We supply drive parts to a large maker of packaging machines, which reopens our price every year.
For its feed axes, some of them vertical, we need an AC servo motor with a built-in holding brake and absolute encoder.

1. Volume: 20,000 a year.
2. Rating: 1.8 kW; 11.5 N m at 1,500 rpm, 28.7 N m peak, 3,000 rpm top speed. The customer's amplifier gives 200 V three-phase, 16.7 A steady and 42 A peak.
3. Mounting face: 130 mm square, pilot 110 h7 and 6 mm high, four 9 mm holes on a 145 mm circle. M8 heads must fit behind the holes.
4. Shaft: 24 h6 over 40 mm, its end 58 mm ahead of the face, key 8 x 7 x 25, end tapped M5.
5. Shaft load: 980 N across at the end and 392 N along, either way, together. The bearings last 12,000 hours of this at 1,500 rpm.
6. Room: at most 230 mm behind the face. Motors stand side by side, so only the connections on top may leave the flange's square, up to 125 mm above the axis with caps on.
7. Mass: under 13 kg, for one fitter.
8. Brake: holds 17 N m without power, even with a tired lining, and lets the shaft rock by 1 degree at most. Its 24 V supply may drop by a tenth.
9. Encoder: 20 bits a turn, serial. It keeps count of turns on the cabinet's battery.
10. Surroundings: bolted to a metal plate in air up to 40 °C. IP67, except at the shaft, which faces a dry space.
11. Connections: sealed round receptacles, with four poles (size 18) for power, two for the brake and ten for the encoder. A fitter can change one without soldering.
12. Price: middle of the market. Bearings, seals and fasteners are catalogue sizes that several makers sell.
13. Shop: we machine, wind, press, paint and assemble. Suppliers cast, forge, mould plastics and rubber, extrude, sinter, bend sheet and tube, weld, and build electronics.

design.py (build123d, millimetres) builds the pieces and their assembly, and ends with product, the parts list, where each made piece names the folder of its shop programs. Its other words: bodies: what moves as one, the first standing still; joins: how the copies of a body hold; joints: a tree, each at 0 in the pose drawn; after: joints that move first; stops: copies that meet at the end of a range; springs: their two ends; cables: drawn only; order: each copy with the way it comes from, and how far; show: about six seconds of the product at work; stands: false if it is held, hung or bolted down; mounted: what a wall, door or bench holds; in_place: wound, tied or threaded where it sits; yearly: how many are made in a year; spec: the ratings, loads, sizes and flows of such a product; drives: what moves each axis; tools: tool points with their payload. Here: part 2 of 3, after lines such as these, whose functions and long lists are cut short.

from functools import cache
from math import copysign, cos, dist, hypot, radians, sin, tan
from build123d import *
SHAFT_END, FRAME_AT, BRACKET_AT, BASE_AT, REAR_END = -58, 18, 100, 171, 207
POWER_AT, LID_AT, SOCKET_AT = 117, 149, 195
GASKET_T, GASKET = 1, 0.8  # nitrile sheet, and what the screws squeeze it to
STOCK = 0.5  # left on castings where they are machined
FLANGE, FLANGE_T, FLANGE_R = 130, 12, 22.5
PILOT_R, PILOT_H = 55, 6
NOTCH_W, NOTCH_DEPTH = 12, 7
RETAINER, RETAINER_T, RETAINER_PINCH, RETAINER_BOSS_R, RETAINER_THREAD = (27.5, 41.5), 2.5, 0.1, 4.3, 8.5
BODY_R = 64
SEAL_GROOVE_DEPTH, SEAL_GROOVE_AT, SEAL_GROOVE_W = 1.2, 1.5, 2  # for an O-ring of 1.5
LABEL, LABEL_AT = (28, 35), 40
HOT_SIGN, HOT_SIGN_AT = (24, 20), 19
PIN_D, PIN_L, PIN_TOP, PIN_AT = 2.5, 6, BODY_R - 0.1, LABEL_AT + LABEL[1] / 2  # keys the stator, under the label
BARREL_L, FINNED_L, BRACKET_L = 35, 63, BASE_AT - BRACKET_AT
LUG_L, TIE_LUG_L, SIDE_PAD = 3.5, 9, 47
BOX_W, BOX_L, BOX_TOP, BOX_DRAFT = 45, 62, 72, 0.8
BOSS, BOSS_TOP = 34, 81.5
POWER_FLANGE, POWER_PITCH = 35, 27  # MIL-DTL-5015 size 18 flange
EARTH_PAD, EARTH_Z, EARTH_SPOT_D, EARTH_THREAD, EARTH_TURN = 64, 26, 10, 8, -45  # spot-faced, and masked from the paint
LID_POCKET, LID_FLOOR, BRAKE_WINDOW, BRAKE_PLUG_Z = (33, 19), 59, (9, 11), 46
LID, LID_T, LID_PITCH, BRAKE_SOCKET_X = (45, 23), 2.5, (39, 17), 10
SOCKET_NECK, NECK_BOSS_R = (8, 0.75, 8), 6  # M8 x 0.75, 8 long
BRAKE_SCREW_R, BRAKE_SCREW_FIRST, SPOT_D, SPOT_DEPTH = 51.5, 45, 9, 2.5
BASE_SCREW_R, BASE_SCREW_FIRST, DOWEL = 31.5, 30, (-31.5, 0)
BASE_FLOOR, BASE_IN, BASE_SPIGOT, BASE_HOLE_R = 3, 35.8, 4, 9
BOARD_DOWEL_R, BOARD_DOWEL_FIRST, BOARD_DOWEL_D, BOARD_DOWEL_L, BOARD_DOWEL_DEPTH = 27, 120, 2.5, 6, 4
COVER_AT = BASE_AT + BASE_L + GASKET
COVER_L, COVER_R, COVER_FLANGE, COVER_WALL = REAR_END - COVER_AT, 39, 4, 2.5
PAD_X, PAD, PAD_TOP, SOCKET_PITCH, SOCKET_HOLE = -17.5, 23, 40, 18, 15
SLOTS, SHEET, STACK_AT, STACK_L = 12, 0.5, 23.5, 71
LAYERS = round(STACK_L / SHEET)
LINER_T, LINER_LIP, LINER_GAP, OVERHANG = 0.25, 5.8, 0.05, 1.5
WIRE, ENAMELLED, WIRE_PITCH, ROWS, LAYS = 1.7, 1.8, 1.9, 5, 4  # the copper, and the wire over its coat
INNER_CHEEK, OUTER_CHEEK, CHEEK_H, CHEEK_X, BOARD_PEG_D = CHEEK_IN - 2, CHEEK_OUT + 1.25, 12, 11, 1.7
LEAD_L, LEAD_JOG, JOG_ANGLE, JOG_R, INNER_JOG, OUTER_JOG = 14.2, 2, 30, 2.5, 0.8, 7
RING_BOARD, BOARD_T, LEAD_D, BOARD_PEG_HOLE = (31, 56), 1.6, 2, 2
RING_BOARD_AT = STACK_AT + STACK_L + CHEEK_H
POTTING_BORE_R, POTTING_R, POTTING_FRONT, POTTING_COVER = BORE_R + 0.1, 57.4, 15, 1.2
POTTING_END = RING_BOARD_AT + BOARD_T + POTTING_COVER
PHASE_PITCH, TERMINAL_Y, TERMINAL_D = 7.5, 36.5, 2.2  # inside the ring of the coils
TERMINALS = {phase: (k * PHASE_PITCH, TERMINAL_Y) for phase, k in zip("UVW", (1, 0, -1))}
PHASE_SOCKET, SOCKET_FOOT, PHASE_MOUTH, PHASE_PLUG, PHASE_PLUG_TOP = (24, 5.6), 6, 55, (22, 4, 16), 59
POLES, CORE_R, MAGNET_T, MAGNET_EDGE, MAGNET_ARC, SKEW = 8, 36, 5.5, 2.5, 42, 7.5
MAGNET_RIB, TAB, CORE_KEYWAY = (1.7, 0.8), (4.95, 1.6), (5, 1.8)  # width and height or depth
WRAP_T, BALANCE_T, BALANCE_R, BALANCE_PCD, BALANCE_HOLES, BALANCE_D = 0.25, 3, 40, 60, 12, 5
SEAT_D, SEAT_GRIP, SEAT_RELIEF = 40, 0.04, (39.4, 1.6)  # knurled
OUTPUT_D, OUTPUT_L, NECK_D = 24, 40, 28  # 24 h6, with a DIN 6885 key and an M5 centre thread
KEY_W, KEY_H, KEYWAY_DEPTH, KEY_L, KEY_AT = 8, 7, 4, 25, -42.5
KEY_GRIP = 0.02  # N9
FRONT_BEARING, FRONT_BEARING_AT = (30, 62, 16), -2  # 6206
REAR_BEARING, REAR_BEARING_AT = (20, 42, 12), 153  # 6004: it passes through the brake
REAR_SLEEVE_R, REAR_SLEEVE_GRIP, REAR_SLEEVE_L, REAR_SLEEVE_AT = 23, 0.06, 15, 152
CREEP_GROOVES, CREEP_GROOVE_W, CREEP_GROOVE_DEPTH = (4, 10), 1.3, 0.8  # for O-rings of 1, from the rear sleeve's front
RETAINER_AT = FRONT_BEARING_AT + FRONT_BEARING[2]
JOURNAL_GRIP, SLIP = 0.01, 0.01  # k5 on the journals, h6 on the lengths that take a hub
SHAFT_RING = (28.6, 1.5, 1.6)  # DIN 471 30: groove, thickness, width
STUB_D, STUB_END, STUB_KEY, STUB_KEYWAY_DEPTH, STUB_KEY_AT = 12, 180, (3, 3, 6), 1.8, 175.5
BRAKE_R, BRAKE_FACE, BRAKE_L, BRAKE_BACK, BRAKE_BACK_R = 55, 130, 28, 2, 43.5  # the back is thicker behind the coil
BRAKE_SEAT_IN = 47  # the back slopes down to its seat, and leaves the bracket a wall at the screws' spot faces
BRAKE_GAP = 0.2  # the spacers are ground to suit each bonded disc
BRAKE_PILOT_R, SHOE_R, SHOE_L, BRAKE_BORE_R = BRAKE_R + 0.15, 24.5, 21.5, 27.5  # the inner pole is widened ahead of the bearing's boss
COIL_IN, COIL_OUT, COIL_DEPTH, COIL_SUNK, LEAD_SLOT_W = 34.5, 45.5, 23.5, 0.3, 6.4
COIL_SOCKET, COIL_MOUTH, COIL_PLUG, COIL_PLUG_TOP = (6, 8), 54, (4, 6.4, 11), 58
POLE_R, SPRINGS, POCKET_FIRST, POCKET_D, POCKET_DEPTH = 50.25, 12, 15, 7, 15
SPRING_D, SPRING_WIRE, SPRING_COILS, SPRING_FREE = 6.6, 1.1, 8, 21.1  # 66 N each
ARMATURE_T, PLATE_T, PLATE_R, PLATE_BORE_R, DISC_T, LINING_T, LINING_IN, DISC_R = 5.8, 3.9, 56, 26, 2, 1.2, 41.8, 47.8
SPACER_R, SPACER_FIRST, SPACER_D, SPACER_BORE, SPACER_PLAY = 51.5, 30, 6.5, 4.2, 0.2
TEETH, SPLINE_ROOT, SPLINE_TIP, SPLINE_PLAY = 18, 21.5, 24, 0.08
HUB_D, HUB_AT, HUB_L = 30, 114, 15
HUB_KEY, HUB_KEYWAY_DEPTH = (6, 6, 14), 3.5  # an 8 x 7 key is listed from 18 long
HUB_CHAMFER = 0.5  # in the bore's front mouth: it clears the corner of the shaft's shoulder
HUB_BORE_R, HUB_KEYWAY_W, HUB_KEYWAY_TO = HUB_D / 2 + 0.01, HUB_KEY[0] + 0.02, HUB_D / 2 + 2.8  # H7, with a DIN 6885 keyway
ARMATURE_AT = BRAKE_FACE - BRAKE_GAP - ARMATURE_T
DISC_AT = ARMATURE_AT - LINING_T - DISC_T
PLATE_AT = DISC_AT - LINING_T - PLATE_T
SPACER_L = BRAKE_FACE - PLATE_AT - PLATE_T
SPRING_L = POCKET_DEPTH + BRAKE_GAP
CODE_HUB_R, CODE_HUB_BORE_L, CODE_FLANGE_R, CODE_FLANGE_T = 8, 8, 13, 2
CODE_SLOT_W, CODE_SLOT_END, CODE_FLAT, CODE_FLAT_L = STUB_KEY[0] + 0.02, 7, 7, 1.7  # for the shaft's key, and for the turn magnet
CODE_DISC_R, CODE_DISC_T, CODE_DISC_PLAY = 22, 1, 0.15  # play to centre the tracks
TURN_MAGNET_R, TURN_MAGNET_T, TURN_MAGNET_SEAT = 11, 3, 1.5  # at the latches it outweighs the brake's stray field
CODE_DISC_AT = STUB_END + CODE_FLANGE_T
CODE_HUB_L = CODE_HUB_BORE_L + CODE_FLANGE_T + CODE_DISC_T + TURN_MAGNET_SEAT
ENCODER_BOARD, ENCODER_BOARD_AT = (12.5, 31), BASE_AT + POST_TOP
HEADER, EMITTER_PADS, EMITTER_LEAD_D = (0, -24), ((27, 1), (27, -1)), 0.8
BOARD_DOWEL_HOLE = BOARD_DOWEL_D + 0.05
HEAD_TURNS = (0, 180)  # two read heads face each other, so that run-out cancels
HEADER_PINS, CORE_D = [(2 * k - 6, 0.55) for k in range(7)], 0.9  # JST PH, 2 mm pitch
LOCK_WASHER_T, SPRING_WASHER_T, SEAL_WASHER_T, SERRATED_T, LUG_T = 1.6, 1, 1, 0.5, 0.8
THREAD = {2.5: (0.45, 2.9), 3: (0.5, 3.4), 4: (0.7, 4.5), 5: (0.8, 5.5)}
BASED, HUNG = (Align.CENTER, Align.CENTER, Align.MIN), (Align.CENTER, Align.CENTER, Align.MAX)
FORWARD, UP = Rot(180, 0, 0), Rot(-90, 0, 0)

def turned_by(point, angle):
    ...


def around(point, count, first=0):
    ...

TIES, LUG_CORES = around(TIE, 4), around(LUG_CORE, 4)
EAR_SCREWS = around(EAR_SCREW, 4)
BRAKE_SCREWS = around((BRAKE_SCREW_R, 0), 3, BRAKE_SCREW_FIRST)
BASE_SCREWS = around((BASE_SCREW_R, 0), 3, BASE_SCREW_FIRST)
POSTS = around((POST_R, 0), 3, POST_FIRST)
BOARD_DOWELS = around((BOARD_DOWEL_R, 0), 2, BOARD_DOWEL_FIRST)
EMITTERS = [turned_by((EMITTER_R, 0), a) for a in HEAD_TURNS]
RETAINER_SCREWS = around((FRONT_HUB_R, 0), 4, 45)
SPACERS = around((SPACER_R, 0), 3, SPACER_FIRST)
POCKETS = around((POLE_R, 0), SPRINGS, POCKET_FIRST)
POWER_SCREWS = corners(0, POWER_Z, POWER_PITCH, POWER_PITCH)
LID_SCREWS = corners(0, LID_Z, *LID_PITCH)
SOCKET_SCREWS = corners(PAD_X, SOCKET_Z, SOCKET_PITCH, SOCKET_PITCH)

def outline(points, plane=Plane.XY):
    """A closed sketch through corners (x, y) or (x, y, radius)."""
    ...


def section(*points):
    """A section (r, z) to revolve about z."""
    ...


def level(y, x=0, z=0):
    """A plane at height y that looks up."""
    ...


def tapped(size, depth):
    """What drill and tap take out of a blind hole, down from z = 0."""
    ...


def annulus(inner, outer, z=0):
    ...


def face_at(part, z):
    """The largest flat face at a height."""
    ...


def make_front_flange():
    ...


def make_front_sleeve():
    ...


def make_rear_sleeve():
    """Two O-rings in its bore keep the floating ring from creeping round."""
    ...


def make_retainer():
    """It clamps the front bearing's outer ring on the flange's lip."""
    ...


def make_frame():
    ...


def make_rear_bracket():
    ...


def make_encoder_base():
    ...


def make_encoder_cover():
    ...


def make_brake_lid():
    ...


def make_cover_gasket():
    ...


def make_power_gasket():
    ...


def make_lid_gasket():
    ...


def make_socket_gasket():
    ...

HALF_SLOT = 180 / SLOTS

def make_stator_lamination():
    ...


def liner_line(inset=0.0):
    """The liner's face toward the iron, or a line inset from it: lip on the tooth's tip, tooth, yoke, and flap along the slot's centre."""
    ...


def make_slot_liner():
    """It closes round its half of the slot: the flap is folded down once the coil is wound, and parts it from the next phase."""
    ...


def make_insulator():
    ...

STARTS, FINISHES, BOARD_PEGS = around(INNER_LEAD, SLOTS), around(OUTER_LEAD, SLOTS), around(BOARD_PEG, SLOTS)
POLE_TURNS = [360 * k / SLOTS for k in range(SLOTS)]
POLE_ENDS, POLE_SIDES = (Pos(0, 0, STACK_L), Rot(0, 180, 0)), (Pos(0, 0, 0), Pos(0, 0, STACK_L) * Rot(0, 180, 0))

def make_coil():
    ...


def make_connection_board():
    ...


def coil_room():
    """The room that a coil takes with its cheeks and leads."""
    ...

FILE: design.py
def make_potting():
    """Cast round a mandrel: it fills the slots, and shuts in the end turns and the board."""
    end, lip, lip_at = POTTING_END - STACK_AT, RING_BOARD[0] - POTTING_COVER, STACK_L + CHEEK_H - POTTING_COVER
    feet = [(POTTING_R, 0), (POTTING_R - 0.4, 0), (POTTING_R - 0.4, OVERHANG), (INNER_CHEEK - 0.1, OVERHANG), (INNER_CHEEK - 0.1, 0), (POTTING_BORE_R, 0)]
    inside = [p if k in (0, 4) else (*p, LINER_T) for k, p in enumerate(liner_line(LINER_T))]
    with BuildSketch(Plane.XY.offset(-OVERHANG)) as slots:
        with PolarLocations(0, SLOTS):
            add([outline([(side * x, *rest) for x, *rest in inside]) for side in (1, -1)])
    with BuildSketch() as mouths:
        with PolarLocations(POTTING_BORE_R + 0.3, SLOTS, start_angle=HALF_SLOT):
            Rectangle(0.5, 3.9)
    with BuildPart() as potting:
        revolve(section(*[(r, -z) for r, z in feet], (POTTING_BORE_R, -POTTING_FRONT), (POTTING_R - 0.5, -POTTING_FRONT, 0.5)), Axis.Z)
        revolve(section(*[(r, STACK_L + z) for r, z in feet], (POTTING_BORE_R, lip_at), (lip, lip_at), (lip, end), (POTTING_R - 0.3, end, 1)), Axis.Z)
        extrude(slots.sketch, amount=STACK_L + 2 * OVERHANG, dir=(0, 0, 1))
        extrude(mouths.sketch, amount=STACK_L)
        with PolarLocations(0, SLOTS):
            add(coil_room(), mode=Mode.SUBTRACT)
        extrude(annulus(*RING_BOARD, STACK_L + CHEEK_H), amount=BOARD_T, mode=Mode.SUBTRACT)
        with Locations(*[(x, y, STACK_L + LEAD_L) for x, y in STARTS + FINISHES]):
            Cylinder(ENAMELLED / 2, BOARD_T, align=HUNG, mode=Mode.SUBTRACT)
        with Locations((0, TERMINAL_Y, end)):
            Box(PHASE_SOCKET[0], SOCKET_FOOT, POTTING_COVER, align=HUNG, mode=Mode.SUBTRACT)
    return potting.part


def keyed_socket(size, length, plug, depth):
    """A shell whose mouth looks up z at z = 0, with a slot for the plug's key."""
    with BuildPart() as socket:
        Box(*size, length, align=HUNG)
        Box(*plug[:2], depth, align=HUNG, mode=Mode.SUBTRACT)
        with Locations((plug[0] / 2 - 1.5, size[1] / 2)):
            Box(1.4, size[1], depth, align=HUNG, mode=Mode.SUBTRACT)
    return socket.part


def keyed_plug(size, wires, wire_d):
    """It hangs from its back, where the wires enter."""
    with BuildPart() as plug:
        Box(*size, align=HUNG)
        with Locations((size[0] / 2 - 1.5, size[1] / 2)):
            Box(1.2, 1.2, size[2], align=HUNG)
        with Locations(*wires):
            Hole(wire_d / 2 + 0.1)
    return plug.part


def make_phase_socket():
    """It stands on the board by a foot, and lies over the resin with its mouth toward the terminal box."""
    length, depth = PHASE_MOUTH - TERMINAL_Y + SOCKET_FOOT / 2, PHASE_MOUTH - PHASE_PLUG_TOP + PHASE_PLUG[2]
    with BuildPart() as socket:
        add(keyed_socket(PHASE_SOCKET, length, PHASE_PLUG, depth))
        with Locations((0, PHASE_SOCKET[1] / 2 + POTTING_COVER / 2, -length)):
            Box(PHASE_SOCKET[0], POTTING_COVER, SOCKET_FOOT, align=BASED)
    return socket.part


def make_phase_plug():
    return keyed_plug(PHASE_PLUG, [(x, 0) for x, _ in TERMINALS.values()], POWER_WIRE)


# ======== Rotor

def shaft_steps():
    """Each length of the shaft from the output end: diameter, and the station where it ends."""
    front_end, seat_at = FRONT_BEARING_AT + FRONT_BEARING[2], STACK_AT - BALANCE_T
    return [(OUTPUT_D - SLIP, SHAFT_END + OUTPUT_L), (NECK_D, -PILOT_H), (FRONT_BEARING[0] + JOURNAL_GRIP, front_end), (37, front_end + 3),
            (44, seat_at), (SEAT_D, STACK_AT + STACK_L + BALANCE_T + 2), (36, HUB_AT), (HUB_D - SLIP, HUB_AT + HUB_L + 5),
            (25, REAR_BEARING_AT), (REAR_BEARING[0] + JOURNAL_GRIP, REAR_BEARING_AT + REAR_BEARING[2] + 1), (STUB_D - SLIP, STUB_END)]


def shaft_profile(steps, lead=0.5):
    """The outline (r, z), with a lead-in on every outer corner."""
    points, z = [], SHAFT_END
    for k, (d, end) in enumerate(steps):
        r = d / 2
        rises, falls = k == 0 or steps[k - 1][0] < d, k == len(steps) - 1 or steps[k + 1][0] < d
        points += [(r - lead, z), (r, z + lead)] if rises else [(r, z)]
        points += [(r, end - lead), (r - lead, end)] if falls else [(r, end)]
        z = end
    return points


SHAFT_GROOVES = (FRONT_BEARING_AT - SHAFT_RING[2], HUB_AT + HUB_L)
# Each keyway: the diameter that it lies in, its middle, length, width and depth. The long one clocks the laminations
KEYWAYS = ((OUTPUT_D, KEY_AT, KEY_L, KEY_W - KEY_GRIP, KEYWAY_DEPTH), (HUB_D, HUB_AT + HUB_L / 2, HUB_KEY[2], HUB_KEY[0] - KEY_GRIP, HUB_KEYWAY_DEPTH),
           (SEAT_D, STACK_AT + STACK_L / 2 + 3, STACK_L + 6 + CORE_KEYWAY[0], *CORE_KEYWAY),
           (STUB_D, STUB_KEY_AT, STUB_KEY[2], STUB_KEY[0] - KEY_GRIP, STUB_KEYWAY_DEPTH))
CENTRE_THREADS = ((5, 12), (4, 10))


def make_shaft():
    with BuildPart() as shaft:
        revolve(section((0, SHAFT_END), *shaft_profile(shaft_steps()), (0, STUB_END)), Axis.Z)
        for z in SHAFT_GROOVES:
            extrude(annulus(SHAFT_RING[0] / 2, 16, z), amount=SHAFT_RING[2], mode=Mode.SUBTRACT)
        extrude(annulus(SEAT_RELIEF[0] / 2, SEAT_D, STACK_AT - BALANCE_T), amount=SEAT_RELIEF[1], mode=Mode.SUBTRACT)
        for d, z, length, width, depth in KEYWAYS:
            with BuildSketch(level(d / 2 - depth, z=z)):
                SlotOverall(length, width, rotation=90)
            extrude(amount=KEY_H, mode=Mode.SUBTRACT)
        for place, (size, depth) in zip((Pos(0, 0, SHAFT_END) * FORWARD, Pos(0, 0, STUB_END)), CENTRE_THREADS):
            with Locations(place):
                add(tapped(size, depth), mode=Mode.SUBTRACT)
                Cone(0, size / 2 + 0.5, (size / 2 + 0.5) / tan(radians(30)), align=HUNG, mode=Mode.SUBTRACT)
    return shaft.part


def make_rotor_lamination():
    """Ribs space the magnets, half the skew off the tab's line: the rear half of the stack is turned over, and so skewed."""
    with BuildPart() as lamination:
        with BuildSketch():
            add(annulus((SEAT_D - SEAT_GRIP) / 2, CORE_R))
            with PolarLocations(CORE_R, POLES, start_angle=180 / POLES - SKEW / 2):
                RectangleRounded(2 * MAGNET_RIB[1], MAGNET_RIB[0], 0.3)
            with Locations((0, SEAT_D / 2)):
                RectangleRounded(TAB[0], 2 * TAB[1], 0.3)
        extrude(amount=SHEET)
    return lamination.part


def make_balance_ring():
    with BuildPart() as ring:
        extrude(annulus((SEAT_D - SEAT_GRIP) / 2, BALANCE_R), amount=BALANCE_T)
        with PolarLocations(BALANCE_PCD / 2, BALANCE_HOLES):
            Hole(BALANCE_D / 2)
    return ring.part


def make_magnet():
    inner = [turned_by((CORE_R, 0), a * MAGNET_ARC / 2) for a in (-1, 0, 1)]
    edges = [turned_by((CORE_R + MAGNET_EDGE, 0), a * MAGNET_ARC / 2) for a in (-1, 1)]
    with BuildPart() as magnet:
        with BuildSketch():
            with BuildLine():
                ThreePointArc(*inner)
                Line(inner[2], edges[1])
                ThreePointArc(edges[1], (CORE_R + MAGNET_T, 0), edges[0])
                Line(edges[0], inner[0])
            make_face()
        extrude(amount=STACK_L / 2)
    return magnet.part


def ring(inner, outer, length):
    with BuildPart() as part:
        extrude(annulus(inner, outer), amount=length)
    return part.part


def make_rotor_wrap():
    return ring(CORE_R + MAGNET_T, CORE_R + MAGNET_T + WRAP_T, STACK_L)


def key(width, height, length):
    with BuildPart() as part:
        with BuildSketch():
            SlotOverall(length, width, rotation=90)
        extrude(amount=height)
        chamfer(part.edges().filter_by(Plane.XY), 0.3)
    return part.part


def make_output_key():
    return key(KEY_W, KEY_H, KEY_L)


def make_hub_key():
    return key(*HUB_KEY)


def make_stub_key():
    return key(*STUB_KEY)


def inner_ring(bore, outside, width):
    r, top = bore / 2, bore / 2 + (outside - bore) * 0.16
    with BuildPart() as part:
        revolve(section((r, 0, 1), (top, 0), (top, width), (r, width, 1)), Axis.Z)
        with Locations((0, 0, width / 2)):
            Torus((bore + outside) / 4, (outside - bore) * 0.15 + 0.02, mode=Mode.SUBTRACT)
    return part.part


def outer_ring(bore, outside, width):
    r, lip, seal = outside / 2, bore / 2 + (outside - bore) * 0.16 + 0.05, outside / 2 - (outside - bore) * 0.13
    with BuildPart() as part:
        revolve(section((lip, 0.4), (seal, 0.4), (seal, 0), (r, 0, 1), (r, width, 1), (seal, width), (seal, width - 0.4), (lip, width - 0.4)), Axis.Z)
        with Locations((0, 0, width / 2)):
            Torus((bore + outside) / 4, (outside - bore) * 0.15)
    return part.part


def make_front_inner_ring():
    return inner_ring(*FRONT_BEARING)


def make_front_outer_ring():
    return outer_ring(*FRONT_BEARING)


def make_rear_inner_ring():
    return inner_ring(*REAR_BEARING)


def make_rear_outer_ring():
    return outer_ring(*REAR_BEARING)


def make_shaft_circlip():
    groove_r, width = SHAFT_RING[0] / 2, 3.2
    with BuildPart() as circlip:
        with BuildSketch():
            add(annulus(groove_r, groove_r + width))
            with Locations((0, groove_r + width * 0.85)):
                with GridLocations(8, 0, 2, 1):
                    Circle(2.4)
                    Circle(1, mode=Mode.SUBTRACT)
            with Locations((0, groove_r)):
                Rectangle(3, 20, mode=Mode.SUBTRACT)
        extrude(amount=SHAFT_RING[1])
    return circlip.part


def make_wave_spring():
    height, strip = BASE_AT - BASE_SPIGOT - REAR_BEARING_AT - REAR_BEARING[2], 0.5
    wave = [(12 * k + dx, (height - strip) * (k % 2)) for k in range(-3, 4) for dx in (-1.5, 1.5)]
    with BuildPart() as spring:
        extrude(outline(wave + [(x, z + strip) for x, z in reversed(wave)], Plane.XZ), amount=30, both=True)
        extrude(annulus(REAR_BEARING[1] / 2 - 3, REAR_BEARING[1] / 2 - 0.4), amount=height, mode=Mode.INTERSECT)
    return spring.part


# ======== Brake

def magnet_compact():
    """The magnet body as pressed, with stock on its pole face. The coil's socket lies in the slot at the top."""
    top = BRAKE_L + BRAKE_BACK
    with BuildPart() as compact:
        revolve(section((SHOE_R, -0.15), (BRAKE_R, -0.15), (BRAKE_R, BRAKE_L - 0.6), (BRAKE_R - 0.25, BRAKE_L - 0.6), (BRAKE_R - 0.9, BRAKE_L),
                        (BRAKE_SEAT_IN, BRAKE_L), (BRAKE_BACK_R, top), (BRAKE_BORE_R, top), (BRAKE_BORE_R, SHOE_L), (SHOE_R, SHOE_L)), Axis.Z)
        extrude(annulus(COIL_IN, COIL_OUT, -1), amount=COIL_DEPTH + 1, mode=Mode.SUBTRACT)
        with Locations((0, POLE_R, COIL_DEPTH)):
            Box(LEAD_SLOT_W, 14, BRAKE_L, align=HUNG, mode=Mode.SUBTRACT)
    return compact.part


def make_magnet_body():
    with BuildPart() as body:
        add(magnet_compact())
        split(bisect_by=Plane.XY, keep=Keep.TOP)
        with Locations(*POCKETS):
            Hole(POCKET_D / 2, POCKET_DEPTH)
        with Locations(*[Pos(x, y) * FORWARD for x, y in SPACERS]):
            add(tapped(4, 12), mode=Mode.SUBTRACT)
        with Locations(*[(x, y, BRAKE_L) for x, y in BRAKE_SCREWS]):
            add(tapped(4, 8), mode=Mode.SUBTRACT)
    return body.part


def make_brake_coil():
    """Potted, with a keyed socket on its bobbin."""
    depth = COIL_MOUTH - COIL_PLUG_TOP + COIL_PLUG[2]
    with BuildPart() as coil:
        extrude(annulus(COIL_IN + 0.1, COIL_OUT - 0.1, COIL_SUNK), amount=COIL_DEPTH - COIL_SUNK)
        with Locations(level(COIL_MOUTH, z=BRACKET_AT + BRAKE_PLUG_Z - BRAKE_FACE)):
            add(keyed_socket(COIL_SOCKET, COIL_MOUTH - COIL_OUT + 1, COIL_PLUG, depth))
    return coil.part


def make_brake_plug():
    return keyed_plug(COIL_PLUG, BRAKE_CONTACTS, BRAKE_WIRE)


def make_brake_spring():
    return ring(SPRING_D / 2 - SPRING_WIRE, SPRING_D / 2, SPRING_L)


def make_armature():
    with BuildPart() as armature:
        with BuildSketch():
            add(annulus(SHOE_R, BRAKE_R - 0.5))
            with PolarLocations(SPACER_R + 5, 3, start_angle=SPACER_FIRST):
                SlotCenterToCenter(10, SPACER_D + SPACER_PLAY, mode=Mode.SUBTRACT)
        extrude(amount=ARMATURE_T)
    return armature.part


def make_fixed_plate():
    with BuildPart() as plate:
        extrude(annulus(PLATE_BORE_R, PLATE_R), amount=PLATE_T)
        with Locations(*SPACERS):
            Hole(THREAD[4][1] / 2)
    return plate.part


def make_spacer():
    r, bore = SPACER_D / 2, SPACER_BORE / 2
    with BuildPart() as spacer:
        revolve(section((bore, 0), (r, 0), (r, SPACER_L - 0.3), (r - 0.3, SPACER_L), (bore, SPACER_L)), Axis.Z)
    return spacer.part


def spline(play=0.0):
    tooth = [(SPLINE_ROOT + play, -2.3 - play, 0.4), (SPLINE_TIP + play, -1.6 - play, 0.4),
             (SPLINE_TIP + play, 1.6 + play, 0.4), (SPLINE_ROOT + play, 2.3 + play, 0.4)]
    return [turned_by(corner, 360 * k / TEETH) for k in range(TEETH) for corner in tooth]


def make_disc_core():
    with BuildPart() as core:
        with BuildSketch():
            Circle(DISC_R)
            add(outline(spline(SPLINE_PLAY)), mode=Mode.SUBTRACT)
        extrude(amount=DISC_T)
    return core.part


def make_lining():
    return ring(LINING_IN, DISC_R, LINING_T)


def hub_compact():
    """The hub as pressed, with stock in its bore and on its front end."""
    with BuildPart() as compact:
        extrude(outline(spline(), Plane.XY.offset(-STOCK)), amount=HUB_L + STOCK)
        # Lead-in for the disc
        revolve(section((SPLINE_TIP - 1.2, HUB_L), (SPLINE_TIP - 0.2, HUB_L - 1), (SPLINE_TIP + 1, HUB_L - 1), (SPLINE_TIP + 1, HUB_L)),
                Axis.Z, mode=Mode.SUBTRACT)
        Hole(HUB_D / 2 - STOCK)
    return compact.part


def make_brake_hub():
    with BuildPart() as hub:
        add(hub_compact())
        split(bisect_by=Plane.XY, keep=Keep.TOP)
        Hole(HUB_BORE_R)
        chamfer(face_at(hub, 0).inner_wires()[0].edges(), HUB_CHAMFER)
        with Locations((HUB_KEYWAY_TO / 2, 0)):
            Box(HUB_KEYWAY_TO, HUB_KEYWAY_W, HUB_L, align=BASED, mode=Mode.SUBTRACT)
    return hub.part


# ======== Encoder

def make_encoder_hub():
    r, bore, flange_end = CODE_HUB_R, STUB_D / 2, CODE_HUB_BORE_L + CODE_FLANGE_T
    with BuildPart() as hub:
        revolve(section((bore + 0.4, 0), (r, 0), (r, CODE_HUB_BORE_L), (CODE_FLANGE_R, CODE_HUB_BORE_L), (CODE_FLANGE_R, flange_end),
                        (r, flange_end), (r, CODE_HUB_L - 0.4), (r - 0.4, CODE_HUB_L), (THREAD[4][1] / 2, CODE_HUB_L),
                        (THREAD[4][1] / 2, CODE_HUB_BORE_L), (bore, CODE_HUB_BORE_L), (bore, 0.4)), Axis.Z)
        with BuildSketch(level(bore - 1)):
            SlotOverall(2 * CODE_SLOT_END, CODE_SLOT_W, rotation=90)
        extrude(amount=r, mode=Mode.SUBTRACT)
        with Locations((0, CODE_FLAT + 1, CODE_HUB_L)):
            Box(2 * r, 2, CODE_FLAT_L, align=HUNG, mode=Mode.SUBTRACT)
    return hub.part


def make_code_disc():
    return ring(CODE_HUB_R + CODE_DISC_PLAY, CODE_DISC_R, CODE_DISC_T)


def make_turn_magnet():
    """Its poles lie across the flat in its bore."""
    with BuildPart() as magnet:
        extrude(annulus(CODE_HUB_R + 0.05, TURN_MAGNET_R), amount=TURN_MAGNET_T)
        with Locations((0, CODE_FLAT + 1.05)):
            Box(CODE_HUB_R, 2, TURN_MAGNET_T, align=BASED)
    return magnet.part


def make_emitter():
    with BuildPart() as emitter:
        revolve(section((0, 0), (2.98, 0, 0.3), (2.98, 5.4), (2, 5.4), (1.6, 6, 1), (0, 6)), Axis.Z)
    return emitter.part


def make_encoder_board():
    with BuildPart() as board:
        extrude(annulus(*ENCODER_BOARD), amount=BOARD_T)
        with Locations(*POSTS):
            Hole(1.35)
        with Locations(*BOARD_DOWELS):
            Hole(BOARD_DOWEL_HOLE / 2)
        with Locations(*[turned_by(pad, a) for a in HEAD_TURNS for pad in EMITTER_PADS]):
            Hole(EMITTER_LEAD_D / 2)
    return board.part


def make_board_header():
    """Seven poles at 2 mm, with a slot that keys the plug."""
    with BuildPart() as header:
        Box(16, 4.5, 6, align=BASED)
        with Locations((0, 0, 1.5)):
            Box(14.8, 3.3, 5, align=BASED, mode=Mode.SUBTRACT)
        with Locations((0, 2, 1.5)):
            Box(3, 2, 5, align=BASED, mode=Mode.SUBTRACT)
        with Locations(*HEADER_PINS):
            Hole(CORE_D / 2 + 0.1)
    return header.part


def make_board_plug():
    with BuildPart() as plug:
        Box(14.8, 3.3, 6, align=BASED)
        with Locations((0, 1.9)):
            Box(2.8, 0.6, 6, align=BASED)
        with Locations(*HEADER_PINS):
            Hole(CORE_D / 2 + 0.1)
    return plug.part


# ======== Receptacles, caps and labels. Each receptacle stands on z = 0.

POWER_SHELL_R, POWER_FLANGE_T, POWER_TOP, POWER_CUPS = 14.3, 3, 104, 7  # 1 1/8-18 UNEF coupling
SHELL_R, SOCKET_FLANGE_T, SOCKET_TOP, BRAKE_SOCKET_TOP, SOCKET_CUPS = 7.5, 2, 49, 81, 2.5
SHELL_WAIST, SHELL_RIM, SHELL_FLATS = 7, 1.6, 7.1  # the plug latches under the rim
SOCKET_BARREL, NECK_GROOVE, BRAKE_CONTACTS = (6.5, 4.5), 0.8, around((0, 1.5), 2)
POWER_WIRE, BRAKE_WIRE = 2.2, 1.2  # over the insulation
CONTACT_PITCH, SOCKET_CONTACTS = 8, around((3.8, 0), 8, 10) + around((1.2, 0), 2, 10)
LUG_BARREL_R, LUG_BARREL_END = 1.7, 8
CAP_WALL, POWER_CAP_H, CAP_H, CAP_GRIP = 1.1, 27, 11, 5


def make_power_receptacle():
    r, top = POWER_SHELL_R, POWER_TOP - BOSS_TOP - GASKET
    crests = [p for k in range(10) for p in ((r - 0.7, 6 + 1.4 * k), (r, 6.7 + 1.4 * k))]
    with BuildPart() as receptacle:
        with BuildSketch():
            RectangleRounded(POWER_FLANGE, POWER_FLANGE, 3)
            with GridLocations(POWER_PITCH, POWER_PITCH, 2, 2):
                Circle(1.6, mode=Mode.SUBTRACT)
        extrude(amount=POWER_FLANGE_T)
        revolve(section((0, -4), (12.5, -4), (12.5, 1), (r - 0.7, 1), *crests, (r - 1.2, top), (r - 2.2, top), (r - 2.2, 7), (0, 7)), Axis.Z)
        with Locations((r - 2.7, 0, 7)):
            Box(1.6, 1.6, top - 8, align=BASED)
        with Locations((0, 0, -POWER_CUPS)):
            with GridLocations(CONTACT_PITCH, CONTACT_PITCH, 2, 2):
                Cylinder(1.2, top + POWER_CUPS - 3, align=BASED)
    return receptacle.part


def small_shell(top, neck_r, neck_l, contacts):
    """A push-pull shell with its insert, key and contacts."""
    with BuildPart() as shell:
        revolve(section((0, -neck_l), (neck_r, -neck_l), (neck_r, 0), (SHELL_WAIST, 0), (SHELL_WAIST, top - SHELL_RIM),
                        (SHELL_R, top - SHELL_RIM), (SHELL_R, top - 0.6), (SHELL_R - 0.6, top),
                        (SHELL_R - 1.4, top), (SHELL_R - 1.4, 1.5), (0, 1.5)), Axis.Z)
        with Locations((0, 0, top)):
            with PolarLocations(SHELL_FLATS + 1, 2):
                Box(2, 2 * SHELL_R, SHELL_RIM, align=HUNG, mode=Mode.SUBTRACT)
        with Locations((0, SHELL_R - 1.6, 1.5)):
            Box(1.4, 1, top - 2, align=BASED)
        with Locations(*[(x, y, -neck_l - SOCKET_CUPS) for x, y in contacts]):
            Cylinder(0.5, top + neck_l + SOCKET_CUPS - 1, align=BASED)
    return shell.part


def make_brake_receptacle():
    with BuildPart() as receptacle:
        add(small_shell(BRAKE_SOCKET_TOP - BOX_TOP - GASKET - LID_T, SOCKET_NECK[0] / 2, SOCKET_NECK[2], BRAKE_CONTACTS))
        extrude(annulus(4.95, 6.3), amount=NECK_GROOVE, mode=Mode.SUBTRACT)  # for its O-ring
    return receptacle.part


def make_encoder_receptacle():
    with BuildPart() as receptacle:
        with BuildSketch():
            RectangleRounded(PAD, PAD, 2.5)
            Circle(SHELL_R - 1, mode=Mode.SUBTRACT)
            with GridLocations(SOCKET_PITCH, SOCKET_PITCH, 2, 2):
                Circle(1.6, mode=Mode.SUBTRACT)
        extrude(amount=SOCKET_FLANGE_T)
        add(small_shell(SOCKET_TOP - PAD_TOP - GASKET, *SOCKET_BARREL, SOCKET_CONTACTS))
    return receptacle.part


def cap(shell_r, height, dome, waist=0.0):
    """The skirt of a cap draws in under a rim."""
    bore = shell_r - 0.1
    skirt = [(-waist, 0), (-waist, 1.5), (0, CAP_GRIP - SHELL_RIM)] if waist else [(0, 0)]
    with BuildPart() as part:
        revolve(section(*[(shell_r + CAP_WALL + dr, z) for dr, z in skirt], (shell_r + CAP_WALL, height, dome), (0, height), (0, height - CAP_WALL),
                        (bore, height - CAP_WALL, dome - CAP_WALL), *[(bore + dr, z) for dr, z in reversed(skirt)]), Axis.Z)
    return part.part


def make_power_cap():
    return cap(POWER_SHELL_R, POWER_CAP_H, 9)


def make_small_cap():
    return cap(SHELL_R, CAP_H, 6, SHELL_R - SHELL_WAIST)


def frame_label(size):
    """It lies round the top of the frame."""
    with BuildPart() as label:
        extrude(annulus(BODY_R, BODY_R + 0.15), amount=size[1])
        with BuildSketch(level(BODY_R - 5, z=size[1] / 2)):
            RectangleRounded(*size, 1.5)
        extrude(amount=6, mode=Mode.INTERSECT)
    return label.part


def make_rating_label():
    return frame_label(LABEL)


def make_hot_surface_sign():
    return frame_label(HOT_SIGN)


def make_encoder_label():
    with BuildPart() as label:
        with BuildSketch():
            RectangleRounded(29, 39, 1)
        extrude(amount=0.15)
    return label.part


def make_earth_lug():
    with BuildPart() as lug:
        with BuildSketch():
            SlotCenterToCenter(2, 6.6, rotation=90)
            Circle(2.15, mode=Mode.SUBTRACT)
            with Locations((0, 5.5)):
                Rectangle(3, 5)
        extrude(amount=LUG_T)
        with BuildSketch(Plane.XZ.offset(-LUG_BARREL_END)):
            with Locations((0, LUG_BARREL_R)):
                Circle(LUG_BARREL_R)
        extrude(amount=3.5)
    return lug.part


# ======== Standard parts

def cap_screw(size, length):
    head, key_af = {3: (5.5, 2.5), 4: (7, 3), 5: (8.5, 4)}[size]
    r, tip = size / 2, size * 0.12
    with BuildPart() as screw:
        revolve(section((0, -length), (r - tip, -length), (r, tip - length), (r, 0), (head / 2, 0), (head / 2, size * 0.9),
                        (head * 0.45, size), (0, size)), Axis.Z)
        with BuildSketch(Plane.XY.offset(size)):
            RegularPolygon(key_af / 2, 6, major_radius=False)
        extrude(amount=-size * 0.55, mode=Mode.SUBTRACT)
    return screw.part


def pan_screw(size, length):
    head, height = {2.5: (5, 2.1), 3: (5.6, 2.4), 4: (8, 3.1)}[size]
    r, tip = size / 2, size * 0.12
    with BuildPart() as screw:
        revolve(section((0, -length), (r - tip, -length), (r, tip - length), (r, 0), (head / 2, 0), (head / 2, height, height * 0.6),
                        (0, height)), Axis.Z)
        with BuildSketch(Plane.XY.offset(height)):
            Rectangle(size, size / 4)
            Rectangle(size / 4, size)
        extrude(amount=-height * 0.6, mode=Mode.SUBTRACT)
    return screw.part


def o_ring(bore, cord):
    with BuildPart() as part:
        Torus((bore + cord) / 2, cord / 2)
    return part.part


def make_frame_screw():
    return cap_screw(5, 20)


def make_lock_washer():
    return ring(2.55, 4.4, LOCK_WASHER_T)


def make_spring_washer():
    return ring(1.55, 2.8, SPRING_WASHER_T)


def make_sealing_washer():
    return ring(2.05, 3.6, SEAL_WASHER_T)


def make_serrated_washer():
    """Its teeth are pressed flat"""
    return ring(2.15, 4, SERRATED_T)


def make_brake_screw():
    return cap_screw(4, 25)


def make_retainer_screw():
    with BuildPart() as screw:
        revolve(section((0, -10), (1.5, -10), (2, -9.5), (2, 0), (3.8, 0), (3.8, 0.35), (3.45, 0.9), (1.55, 2.2), (0, 2.2)), Axis.Z)
        with BuildSketch(Plane.XY.offset(2.2)):
            RegularPolygon(1.25, 6, major_radius=False)
        extrude(amount=-1.3, mode=Mode.SUBTRACT)
    return screw.part


def make_mounting_screw():
    return cap_screw(4, 10)


def make_hub_screw():
    return cap_screw(4, 12)


def make_cover_screw():
    return cap_screw(3, 10)


def make_receptacle_screw():
    return pan_screw(3, 10)


def make_socket_screw():
    return pan_screw(3, 6)


def make_board_screw():
    return pan_screw(2.5, 6)


def make_earth_screw():
    return pan_screw(4, 8)


def dowel_pin(d, length):
    with BuildPart() as pin:
        Cylinder(d / 2, length, align=BASED)
        chamfer(pin.edges().filter_by(GeomType.CIRCLE), d / 10)
    return pin.part


def make_dowel():
    return dowel_pin(3, 8)


def make_stator_pin():
    return dowel_pin(PIN_D, PIN_L)


def make_board_dowel():
    return dowel_pin(BOARD_DOWEL_D, BOARD_DOWEL_L)


def make_front_seal():
    return o_ring(117, 1.5)


def make_rear_seal():
    return o_ring(121, 1.5)


def make_creep_ring():
    return o_ring(REAR_BEARING[1], 1)


def make_base_seal():
    return o_ring(75, 1.5)


def make_neck_seal():
    return o_ring(10, 1)


# ======== Assembly. The motor lies on its flange's lower edge, with the shaft along +y.

def at(station, x=0, y=0, turn=0):
    return Location((0, 0, FLANGE / 2), (90, 0, 0)) * Location((x, y, station), (0, 0, turn))


def spot(x, y, station):
    return [x, -station, FLANGE / 2 + y]


MAGNET_TURNS = [360 * k / POLES + way * SKEW / 2 for way in (-1, 1) for k in range(POLES)]
SEAL_AT = SEAL_GROOVE_AT + SEAL_GROOVE_W / 2

POWER_SEAT, LID_SEAT, SOCKET_SEAT = BOSS_TOP + GASKET, BOX_TOP + GASKET, PAD_TOP + GASKET
LID_TOP, HEADER_AT, SPOT_AT = LID_SEAT + LID_T, ENCODER_BOARD_AT + BOARD_T, BRACKET_AT + FINNED_L - SPOT_DEPTH
PHASE_PLUG_AT, BRAKE_PLUG_AT, EARTH_AT = POTTING_END + PHASE_SOCKET[1] / 2, BRACKET_AT + BRAKE_PLUG_Z, BRACKET_AT + EARTH_Z
SUNK = (GASKET_T - GASKET) / 2  # each gasket is drawn as cut, into both faces that squeeze it

if __name__ == "__main__":
    frame_screw, lock_washer, creep_ring, cover_screw = make_frame_screw(), make_lock_washer(), make_creep_ring(), make_cover_screw()
    stator_lamination, slot_liner, insulator, coil = make_stator_lamination(), make_slot_liner(), make_insulator(), make_coil()
    rotor_lamination, balance_ring, magnet, shaft_circlip = make_rotor_lamination(), make_balance_ring(), make_magnet(), make_shaft_circlip()
    brake_spring, lining, spacer, brake_screw = make_brake_spring(), make_lining(), make_spacer(), make_brake_screw()
    mounting_screw, board_screw, small_cap = make_mounting_screw(), make_board_screw(), make_small_cap()
    receptacle_screw, socket_screw, sealing_washer = make_receptacle_screw(), make_socket_screw(), make_sealing_washer()
    retainer_screw, spring_washer, board_dowel, emitter = make_retainer_screw(), make_spring_washer(), make_board_dowel(), make_emitter()
    turned_over = Pos(0, 0, SHEET) * Rot(0, 180, 0)
    assembly = Compound(children=[
        at(0) * make_front_flange(),  # Front flange-1
        at(FRAME_AT) * make_frame(),  # Frame-1
        at(BRACKET_AT) * make_rear_bracket(),  # Rear bracket-1
        at(BASE_AT) * make_encoder_base(),  # Encoder base-1
        at(COVER_AT - GASKET - SUNK) * make_cover_gasket(),  # Cover gasket-1
        at(COVER_AT) * make_encoder_cover(),  # Encoder cover-1
        at(FRAME_AT + SEAL_AT) * make_front_seal(),  # Front seal-1
        at(BRACKET_AT - SEAL_AT) * make_rear_seal(),  # Rear seal-1
        at(BASE_AT + 0.5) * make_base_seal(),  # Base seal-1
        *[at(NOTCH_DEPTH - LOCK_WASHER_T, x, y) * FORWARD * frame_screw for x, y in TIES],  # Frame screw
        *[at(BRACKET_AT + TIE_LUG_L + LOCK_WASHER_T, x, y) * frame_screw for x, y in TIES],  # Frame screw
        *[at(NOTCH_DEPTH, x, y) * FORWARD * lock_washer for x, y in TIES],  # Lock washer
        *[at(BRACKET_AT + TIE_LUG_L, x, y) * lock_washer for x, y in TIES],  # Lock washer
        *[at(COVER_AT + COVER_FLANGE, x, y) * cover_screw for x, y in EAR_SCREWS],  # Cover screw
        *[at(BASE_AT + BASE_FLOOR, x, y) * cover_screw for x, y in BASE_SCREWS],  # Cover screw
        at(BASE_AT + BASE_FLOOR - 8, *DOWEL) * make_dowel(),  # Dowel-1
        *[at(STACK_AT + k * SHEET, turn=a) * stator_lamination for a in POLE_TURNS for k in range(LAYERS)],  # Stator lamination
        *[at(STACK_AT, turn=a) * side * slot_liner for a in POLE_TURNS for side in POLE_SIDES],  # Slot liner
        *[at(STACK_AT, turn=a) * end * insulator for a in POLE_TURNS for end in POLE_ENDS],  # Insulator
        *[at(STACK_AT, turn=a) * coil for a in POLE_TURNS],  # Coil
        at(RING_BOARD_AT) * make_connection_board(),  # Connection board-1
        at(STACK_AT) * make_potting(),  # Potting-1
        at(PIN_AT, 0, PIN_TOP - PIN_L) * UP * make_stator_pin(),  # Stator pin-1
        at(PHASE_PLUG_AT, 0, PHASE_MOUTH) * UP * make_phase_socket(),  # Phase socket-1
        at(PHASE_PLUG_AT, 0, PHASE_PLUG_TOP) * UP * make_phase_plug(),  # Phase plug-1
        at(0) * make_shaft(),  # Shaft-1
        at(KEY_AT, 0, OUTPUT_D / 2 - KEYWAY_DEPTH) * UP * make_output_key(),  # Output key-1
        *[at(STACK_AT + k * SHEET) * rotor_lamination for k in range(LAYERS // 2)],  # Rotor lamination
        *[at(STACK_AT + k * SHEET) * turned_over * rotor_lamination for k in range(LAYERS // 2, LAYERS)],  # Rotor lamination
        *[at(s) * balance_ring for s in (STACK_AT - BALANCE_T, STACK_AT + STACK_L)],  # Balance ring
        *[at(STACK_AT + k // POLES * STACK_L / 2, turn=a) * magnet for k, a in enumerate(MAGNET_TURNS)],  # Magnet
        at(STACK_AT) * make_rotor_wrap(),  # Rotor wrap-1
        at(FRONT_BEARING_AT) * make_front_inner_ring(),  # Front inner ring-1
        at(FRONT_BEARING_AT) * make_front_outer_ring(),  # Front outer ring-1
        at(REAR_BEARING_AT) * make_rear_inner_ring(),  # Rear inner ring-1
        at(REAR_BEARING_AT) * make_rear_outer_ring(),  # Rear outer ring-1
        at(FRONT_BEARING_AT) * make_front_sleeve(),  # Front sleeve-1
        at(RETAINER_AT) * make_retainer(),  # Retainer-1
        *[at(RETAINER_AT + RETAINER_T, x, y) * retainer_screw for x, y in RETAINER_SCREWS],  # Retainer screw
        at(REAR_SLEEVE_AT + REAR_SLEEVE_L) * FORWARD * make_rear_sleeve(),  # Rear sleeve-1
        *[at(REAR_SLEEVE_AT + z) * creep_ring for z in CREEP_GROOVES],  # Creep ring
        *[at(s, turn=180) * shaft_circlip for s in (FRONT_BEARING_AT - SHAFT_RING[1], HUB_AT + HUB_L)],  # Shaft circlip
        at(REAR_BEARING_AT + REAR_BEARING[2]) * make_wave_spring(),  # Wave spring-1
        at(BRAKE_FACE) * make_magnet_body(),  # Magnet body-1
        at(BRAKE_FACE) * make_brake_coil(),  # Brake coil-1
        at(BRAKE_PLUG_AT, 0, COIL_PLUG_TOP) * UP * make_brake_plug(),  # Brake plug-1
        *[at(BRAKE_FACE - BRAKE_GAP, x, y) * brake_spring for x, y in POCKETS],  # Brake spring
        at(ARMATURE_AT) * make_armature(),  # Armature-1
        at(DISC_AT, turn=90) * make_disc_core(),  # Disc core-1
        *[place * lining for place in (at(DISC_AT) * FORWARD, at(DISC_AT + DISC_T))],  # Lining
        at(PLATE_AT) * make_fixed_plate(),  # Fixed plate-1
        *[at(BRAKE_FACE, x, y) * FORWARD * spacer for x, y in SPACERS],  # Spacer
        *[at(PLATE_AT, x, y) * FORWARD * brake_screw for x, y in SPACERS],  # Brake screw
        *[at(SPOT_AT, x, y) * sealing_washer for x, y in BRAKE_SCREWS],  # Sealing washer
        *[at(SPOT_AT + SEAL_WASHER_T, x, y) * mounting_screw for x, y in BRAKE_SCREWS],  # Mounting screw
        at(HUB_AT, turn=90) * make_brake_hub(),  # Brake hub-1
        at(HUB_AT + HUB_L / 2, 0, HUB_D / 2 - HUB_KEYWAY_DEPTH) * UP * make_hub_key(),  # Hub key-1
        at(STUB_KEY_AT, 0, STUB_D / 2 - STUB_KEYWAY_DEPTH) * UP * make_stub_key(),  # Stub key-1
        at(STUB_END - CODE_HUB_BORE_L) * make_encoder_hub(),  # Encoder hub-1
        at(STUB_END - CODE_HUB_BORE_L + CODE_HUB_L) * make_hub_screw(),  # Hub screw-1
        at(CODE_DISC_AT) * make_code_disc(),  # Code disc-1
        at(CODE_DISC_AT + CODE_DISC_T) * make_turn_magnet(),  # Turn magnet-1
        *[at(BASE_AT + BASE_FLOOR + 1, x, y) * emitter for x, y in EMITTERS],  # Emitter
        *[at(ENCODER_BOARD_AT - BOARD_DOWEL_DEPTH, x, y) * board_dowel for x, y in BOARD_DOWELS],  # Board dowel
        at(ENCODER_BOARD_AT) * make_encoder_board(),  # Encoder board-1
        *[at(HEADER_AT, x, y) * board_screw for x, y in POSTS],  # Board screw
        at(HEADER_AT, *HEADER) * make_board_header(),  # Board header-1
        at(HEADER_AT + 1.5, *HEADER) * make_board_plug(),  # Board plug-1
        at(EARTH_AT, 0, EARTH_PAD) * UP * make_serrated_washer(),  # Serrated washer-1
        at(EARTH_AT, 0, EARTH_PAD + SERRATED_T) * UP * Rot(0, 0, EARTH_TURN) * make_earth_lug(),  # Earth lug-1
        at(EARTH_AT, 0, EARTH_PAD + SERRATED_T + LUG_T) * UP * make_earth_screw(),  # Earth screw-1
        at(POWER_AT, 0, BOSS_TOP - SUNK) * UP * make_power_gasket(),  # Power gasket-1
        at(POWER_AT, 0, POWER_SEAT) * UP * Rot(0, 0, 180) * make_power_receptacle(),  # Power receptacle-1
        *[at(BRACKET_AT + z, x, POWER_SEAT + POWER_FLANGE_T) * UP * spring_washer for x, z in POWER_SCREWS],  # Spring washer
        *[at(BRACKET_AT + z, x, POWER_SEAT + POWER_FLANGE_T + SPRING_WASHER_T) * UP * receptacle_screw for x, z in POWER_SCREWS],  # Receptacle screw
        at(LID_AT, 0, BOX_TOP - SUNK) * UP * make_lid_gasket(),  # Lid gasket-1
        at(LID_AT, 0, LID_SEAT) * UP * make_brake_lid(),  # Brake lid-1
        at(LID_AT, BRAKE_SOCKET_X, LID_TOP + NECK_GROOVE / 2) * UP * make_neck_seal(),  # Neck seal-1
        at(LID_AT, BRAKE_SOCKET_X, LID_TOP) * UP * make_brake_receptacle(),  # Brake receptacle-1
        *[at(BRACKET_AT + z, x, LID_TOP) * UP * spring_washer for x, z in LID_SCREWS],  # Spring washer
        *[at(BRACKET_AT + z, x, LID_TOP + SPRING_WASHER_T) * UP * receptacle_screw for x, z in LID_SCREWS],  # Receptacle screw
        at(SOCKET_AT, PAD_X, PAD_TOP - SUNK) * UP * make_socket_gasket(),  # Socket gasket-1
        at(SOCKET_AT, PAD_X, SOCKET_SEAT) * UP * make_encoder_receptacle(),  # Encoder receptacle-1
        *[at(COVER_AT + z, x, SOCKET_SEAT + SOCKET_FLANGE_T) * UP * socket_screw for x, z in SOCKET_SCREWS],  # Socket screw
        at(POWER_AT, 0, POWER_SEAT + POWER_FLANGE_T) * UP * make_power_cap(),  # Power cap-1
        *[at(s, x, y - CAP_GRIP) * UP * small_cap for s, x, y in ((LID_AT, BRAKE_SOCKET_X, BRAKE_SOCKET_TOP), (SOCKET_AT, PAD_X, SOCKET_TOP))],  # Small cap
        at(LABEL_AT) * make_rating_label(),  # Rating label-1
        at(HOT_SIGN_AT) * make_hot_surface_sign(),  # Hot surface sign-1
        at(REAR_END, 0, -1.5) * make_encoder_label(),  # Encoder label-1
    ])


def copies(name, count, first=1):
    return [f"{name}-{k}" for k in range(first, first + count)]


def made(name, material, finish, **more):
    return {name: {"folder": name.lower().replace(" ", "_"), "material": material, "finish": finish, **more}}


def bought(name, what, material, finish, **more):
    return {name: {"bought": what, "material": material, "finish": finish, **more}}


def put(names, way, travel):
    return {"put": [names] if isinstance(names, str) else names, "from": way, "travel": travel}


def one_by_one(names, way, travel):
    return [put(name, way, travel) for name in names]


def lead(d, finish, *points):
    """A lead on the housing through (x, y, station, direction in the motor frame). Without a direction it follows its neighbours."""
    ways = [p[3] if p[3:] else [b - a for a, b in zip(points[k - 1][:3], points[k + 1][:3])] for k, p in enumerate(points)]
    return {"d": d, "finish": finish, "through": [["housing", spot(*p[:3]), [u, -w, v]] for p, (u, v, w) in zip(points, ways)]}


def power_lead(colour, cup, slack, end):
    return lead(POWER_WIRE, f"{colour} plastic", (cup[0] * CONTACT_PITCH / 2, POWER_SEAT - POWER_CUPS, POWER_AT + cup[1] * CONTACT_PITCH / 2, DOWNWARD),
                *[(x, y, POWER_AT + z) for x, y, z in slack], end)


FROM_FRONT, FROM_REAR, FROM_ABOVE = [0, 1, 0], [0, -1, 0], [0, 0, 1]
DOWNWARD, FRONTWARD, REARWARD = (0, -1, 0), (0, 0, -1), (0, 0, 1)
ROTOR_STACK, MAGNETS = copies("Rotor lamination", LAYERS), copies("Magnet", 2 * POLES)
STACKS = [copies("Stator lamination", LAYERS, k * LAYERS + 1) for k in range(SLOTS)]
SPRING_COPIES, PAINT = copies("Brake spring", SPRINGS), "#141416 paint"
PHASE_ENDS = {phase: (x, PHASE_PLUG_TOP, PHASE_PLUG_AT, DOWNWARD) for phase, (x, _) in TERMINALS.items()}
LUG_WAY = turned_by((0, 1), EARTH_TURN)
EARTH_END = (LUG_BARREL_END * LUG_WAY[0], EARTH_PAD + SERRATED_T + LUG_BARREL_R, EARTH_AT - LUG_BARREL_END * LUG_WAY[1], (-LUG_WAY[0], 0, LUG_WAY[1]))
BRAKE_CUP_Y, ENCODER_CUP_Y = LID_TOP - SOCKET_NECK[2] - SOCKET_CUPS, SOCKET_SEAT - SOCKET_BARREL[1] - SOCKET_CUPS
BRAKE_LOOP = [(7, 60.2, 0), (1, 61.7, -0.5), (-2.5, 71, -1), (-9.5, 71.5, -1.5), (-12, 67.5, -2), (-9, 63, -2.5), (-2, 61.5, -3)]
CRIMP_AT = HEADER_AT + 6.5
LOCKED = {"Shaft-1": ["Hub screw-1"], "Magnet body-1": copies("Brake screw", 3) + copies("Mounting screw", 3),
          "Front flange-1": copies("Retainer screw", 4), "Rear bracket-1": copies("Cover screw", 3, 5), "Brake lid-1": ["Brake receptacle-1"],
          "Encoder base-1": copies("Cover screw", 4) + copies("Board screw", 3), "Encoder cover-1": copies("Socket screw", 4)}


def radial(angle):
    """The way out from the axis, at an angle from x in the motor frame."""
    x, y = turned_by((1, 0), angle)
    return [x, 0, y]


def pole_steps(k):
    return {"group": f"pole {k + 1}", "steps": [
        {"put": STACKS[k][:1]}, *one_by_one(STACKS[k][1:], FROM_REAR, 2),
        *[put(f"Slot liner-{2 * k + 1 + n}", radial(POLE_TURNS[k] + 180 * n), 12) for n in (0, 1)],
        put(f"Insulator-{2 * k + 1}", FROM_REAR, 6), put(f"Insulator-{2 * k + 2}", FROM_FRONT, 6),
        {"put": [f"Coil-{k + 1}"], "in_place": "wound"}]}


product = {
    "name": "AC servo motor, 1.8 kW, 130 mm flange, with holding brake and absolute encoder",
    "yearly": 20000,
    "pieces": {
        **made("Front flange", "aluminium A380", PAINT),
        **made("Frame", "aluminium 6063-T6", PAINT),
        **made("Rear bracket", "aluminium A380", PAINT),
        **made("Encoder base", "aluminium A380", PAINT),
        **made("Encoder cover", "aluminium A380", PAINT),
        **made("Brake lid", "aluminium A380", PAINT),
        **made("Cover gasket", "rubber NBR", "black rubber"),
        **made("Power gasket", "rubber NBR", "black rubber"),
        **made("Lid gasket", "rubber NBR", "black rubber"),
        **made("Socket gasket", "rubber NBR", "black rubber"),
        **made("Stator lamination", "electrical steel M400-50A", "steel"),
        **made("Slot liner", "PET", "white plastic", flexible=True),  # class F, a laminate of the film with aramid paper
        **made("Insulator", "PBT-GF30 V0", "#d8d2bc plastic"),
        **made("Coil", "copper", "copper", flexible=True),  # enamelled winding wire, grade 2, 200 C
        **made("Connection board", "FR4", "green plastic"),
        **made("Front sleeve", "steel C45", "steel"),
        **made("Rear sleeve", "steel C45", "steel"),
        **made("Retainer", "mild steel S235", "zinc steel"),
        **made("Shaft", "steel C45", "steel"),
        **made("Rotor lamination", "electrical steel M400-50A", "steel"),
        **made("Balance ring", "stainless steel 304", "stainless steel"),
        **made("Magnet body", "sintered steel", "blackened steel"),  # soft magnetic iron, without carbon
        **made("Brake spring", "spring steel", "steel"),
        **made("Armature", "mild steel S235", "blackened steel"),
        **made("Fixed plate", "mild steel S235", "blackened steel"),
        **made("Spacer", "free-cutting steel 11SMnPb30", "steel"),
        **made("Disc core", "steel C45", "steel"),
        **made("Lining", "bakelite", "#5a4632 plastic"),  # a phenolic holding compound, friction 0.45
        **made("Brake hub", "sintered steel", "steel"),
        **made("Encoder hub", "aluminium 6061-T6", "aluminium"),
        **made("Encoder board", "FR4", "green plastic"),
        **bought("Magnet", "NdFeB arc magnet N48SH, crowned, 28 x 35.5 x 5.5", "neodymium", "nickel", grams=34),
        **bought("Potting", "filled epoxy potting resin, class F, 0.9 W/m K", "epoxy resin", "#3a2a1c plastic", grams=180),
        **bought("Rotor wrap", "aramid tape with epoxy, 0.25 thick", "aramid fibre", "#c8a838 plastic", grams=6),
        **bought("Front inner ring", "ball bearing 6206-2RS, 30 x 62 x 16", "bearing steel 100Cr6", "steel", grams=60),
        **bought("Front outer ring", "ball bearing 6206-2RS, 30 x 62 x 16", "bearing steel 100Cr6", "steel", grams=140),
        "Rear inner ring": {"bought": "BEARING 6004"},
        "Rear outer ring": {"bought": "BEARING 6004"},
        **bought("Shaft circlip", "external circlip DIN 471 30 x 1.5", "spring steel", "blackened steel", flexible=True),
        **bought("Wave spring", "wave spring washer for a 42 bearing, 3.5 free, 150 N at 2", "spring steel", "steel", flexible=True),
        **bought("Output key", "parallel key DIN 6885 A 8 x 7 x 25", "steel C45", "steel"),
        **bought("Hub key", "parallel key DIN 6885 A 6 x 6 x 14", "steel C45", "steel"),
        **bought("Stub key", "parallel key DIN 6885 A 3 x 3 x 6", "steel C45", "steel"),
        **bought("Brake coil", "potted solenoid coil 24 V 10 W, 69 x 91 x 23, with a keyed 2-pole socket", "copper", "#7a3a1c plastic", grams=390),
        **bought("Brake plug", "keyed crimp plug, 2 poles at 3 mm, 24 V 3 A", "PA6", "white plastic", grams=0.4),
        **bought("Phase socket", "keyed right-angle board socket, 3 poles at 7.5 mm, 500 V 25 A, 150 C", "PPS-GF40", "black plastic", grams=5),
        **bought("Phase plug", "keyed crimp plug, 3 poles at 7.5 mm, 500 V 25 A, 150 C", "PPS-GF40", "black plastic", grams=4),
        **bought("Code disc", "chromed glass code disc, absolute, 44 x 16.3 x 1", "glass", "clear", grams=3.3),
        **bought("Turn magnet", "two-pole ring magnet N35SH with a D bore, 22 x 16 x 3", "neodymium", "nickel", grams=4),
        **bought("Emitter", "collimated infrared LED 850 nm 20 mA, with two leads", "glass", "nickel", grams=0.5),
        **bought("Board header", "keyed board header, 7 poles at 2 mm", "PA6", "white plastic", grams=0.4),
        **bought("Board plug", "keyed crimp plug, 7 poles at 2 mm", "PA6", "white plastic", grams=0.4),
        **bought("Power receptacle", "sealed circular receptacle CE05-2A18-10PD, 4 poles, 500 V 23 A", "aluminium", PAINT, grams=32),
        **bought("Brake receptacle", "sealed circular receptacle size 10, 2 poles, 24 V 3 A, M8 x 0.75 neck", "zinc", PAINT, grams=6,
                 threads=[{"male": True, "d": SOCKET_NECK[0], "pitch": SOCKET_NECK[1], "from": [0, 0, 0], "to": [0, 0, -SOCKET_NECK[2]]}]),
        **bought("Encoder receptacle", "sealed circular receptacle CM10-R10P, 10 poles, 3 A", "zinc", PAINT, grams=10),
        **bought("Earth lug", "ring terminal M4 for 2 mm2", "copper", "tin"),
        **bought("Power cap", "vinyl shipping cap 28", "rubber", "#0c0c0e plastic", grams=4),
        **bought("Small cap", "vinyl shipping cap 15", "rubber", "#0c0c0e plastic", grams=1),
        **bought("Rating label", "self-adhesive polyester label 28 x 35", "PET", "white plastic"),
        **bought("Hot surface sign", "self-adhesive polyester hot-surface sign ISO 7010 W017, 24 x 20", "PET", "yellow plastic"),
        **bought("Encoder label", "self-adhesive polyester label 29 x 39", "PET", "white plastic"),
        **bought("Lock washer", "spring washer DIN 7980 5", "spring steel", "blackened steel"),
        **bought("Spring washer", "spring washer DIN 7980 3", "spring steel", "chrome"),
        **bought("Sealing washer", "bonded seal M4, 4.1 x 7.2 x 1, steel with a nitrile lip", "steel", "blackened steel"),
        **bought("Serrated washer", "serrated lock washer DIN 6798 A 4.3", "spring steel", "zinc steel"),
        "Frame screw": {"bought": "ISO4762 M5x20", "finish": "blackened steel"},
        "Brake screw": {"bought": "ISO4762 M4x25", "finish": "blackened steel"},
        "Retainer screw": {"bought": "ISO7380 M4x10", "finish": "blackened steel"},
        "Mounting screw": {"bought": "ISO4762 M4x10", "finish": "blackened steel"},
        "Hub screw": {"bought": "ISO4762 M4x12", "finish": "blackened steel"},
        "Cover screw": {"bought": "ISO4762 M3x10", "finish": "blackened steel"},
        "Receptacle screw": {"bought": "ISO7045 M3x10", "finish": "chrome"},
        "Socket screw": {"bought": "ISO7045 M3x6", "finish": "chrome"},
        "Board screw": {"bought": "ISO7045 M2.5x6", "finish": "zinc steel"},
        "Earth screw": {"bought": "ISO7045 M4x8", "finish": "zinc steel"},
        "Dowel": {"bought": "ISO2338 3x8"},
        "Stator pin": {"bought": "ISO2338 2.5x6"},
        "Board dowel": {"bought": "ISO2338 2.5x6"},
        "Front seal": {"bought": "ORING 117x1.5"},
        "Rear seal": {"bought": "ORING 121x1.5"},
        "Creep ring": {"bought": "ORING 42x1"},
        "Base seal": {"bought": "ORING 75x1.5"},
        "Neck seal": {"bought": "ORING 10x1"},
    },
    "bodies": {
        "housing": ["Front flange-1"],
        "rotor": ["Shaft-1", "Output key-1", *ROTOR_STACK, *MAGNETS, *copies("Balance ring", 2), "Rotor wrap-1", "Front inner ring-1",
                  "Rear inner ring-1", *copies("Shaft circlip", 2), "Brake hub-1", "Hub key-1", "Stub key-1", "Encoder hub-1", "Hub screw-1",
                  "Code disc-1", "Turn magnet-1"],
        "armature": ["Armature-1"],
        "friction disc": ["Disc core-1", *copies("Lining", 2)],
    },
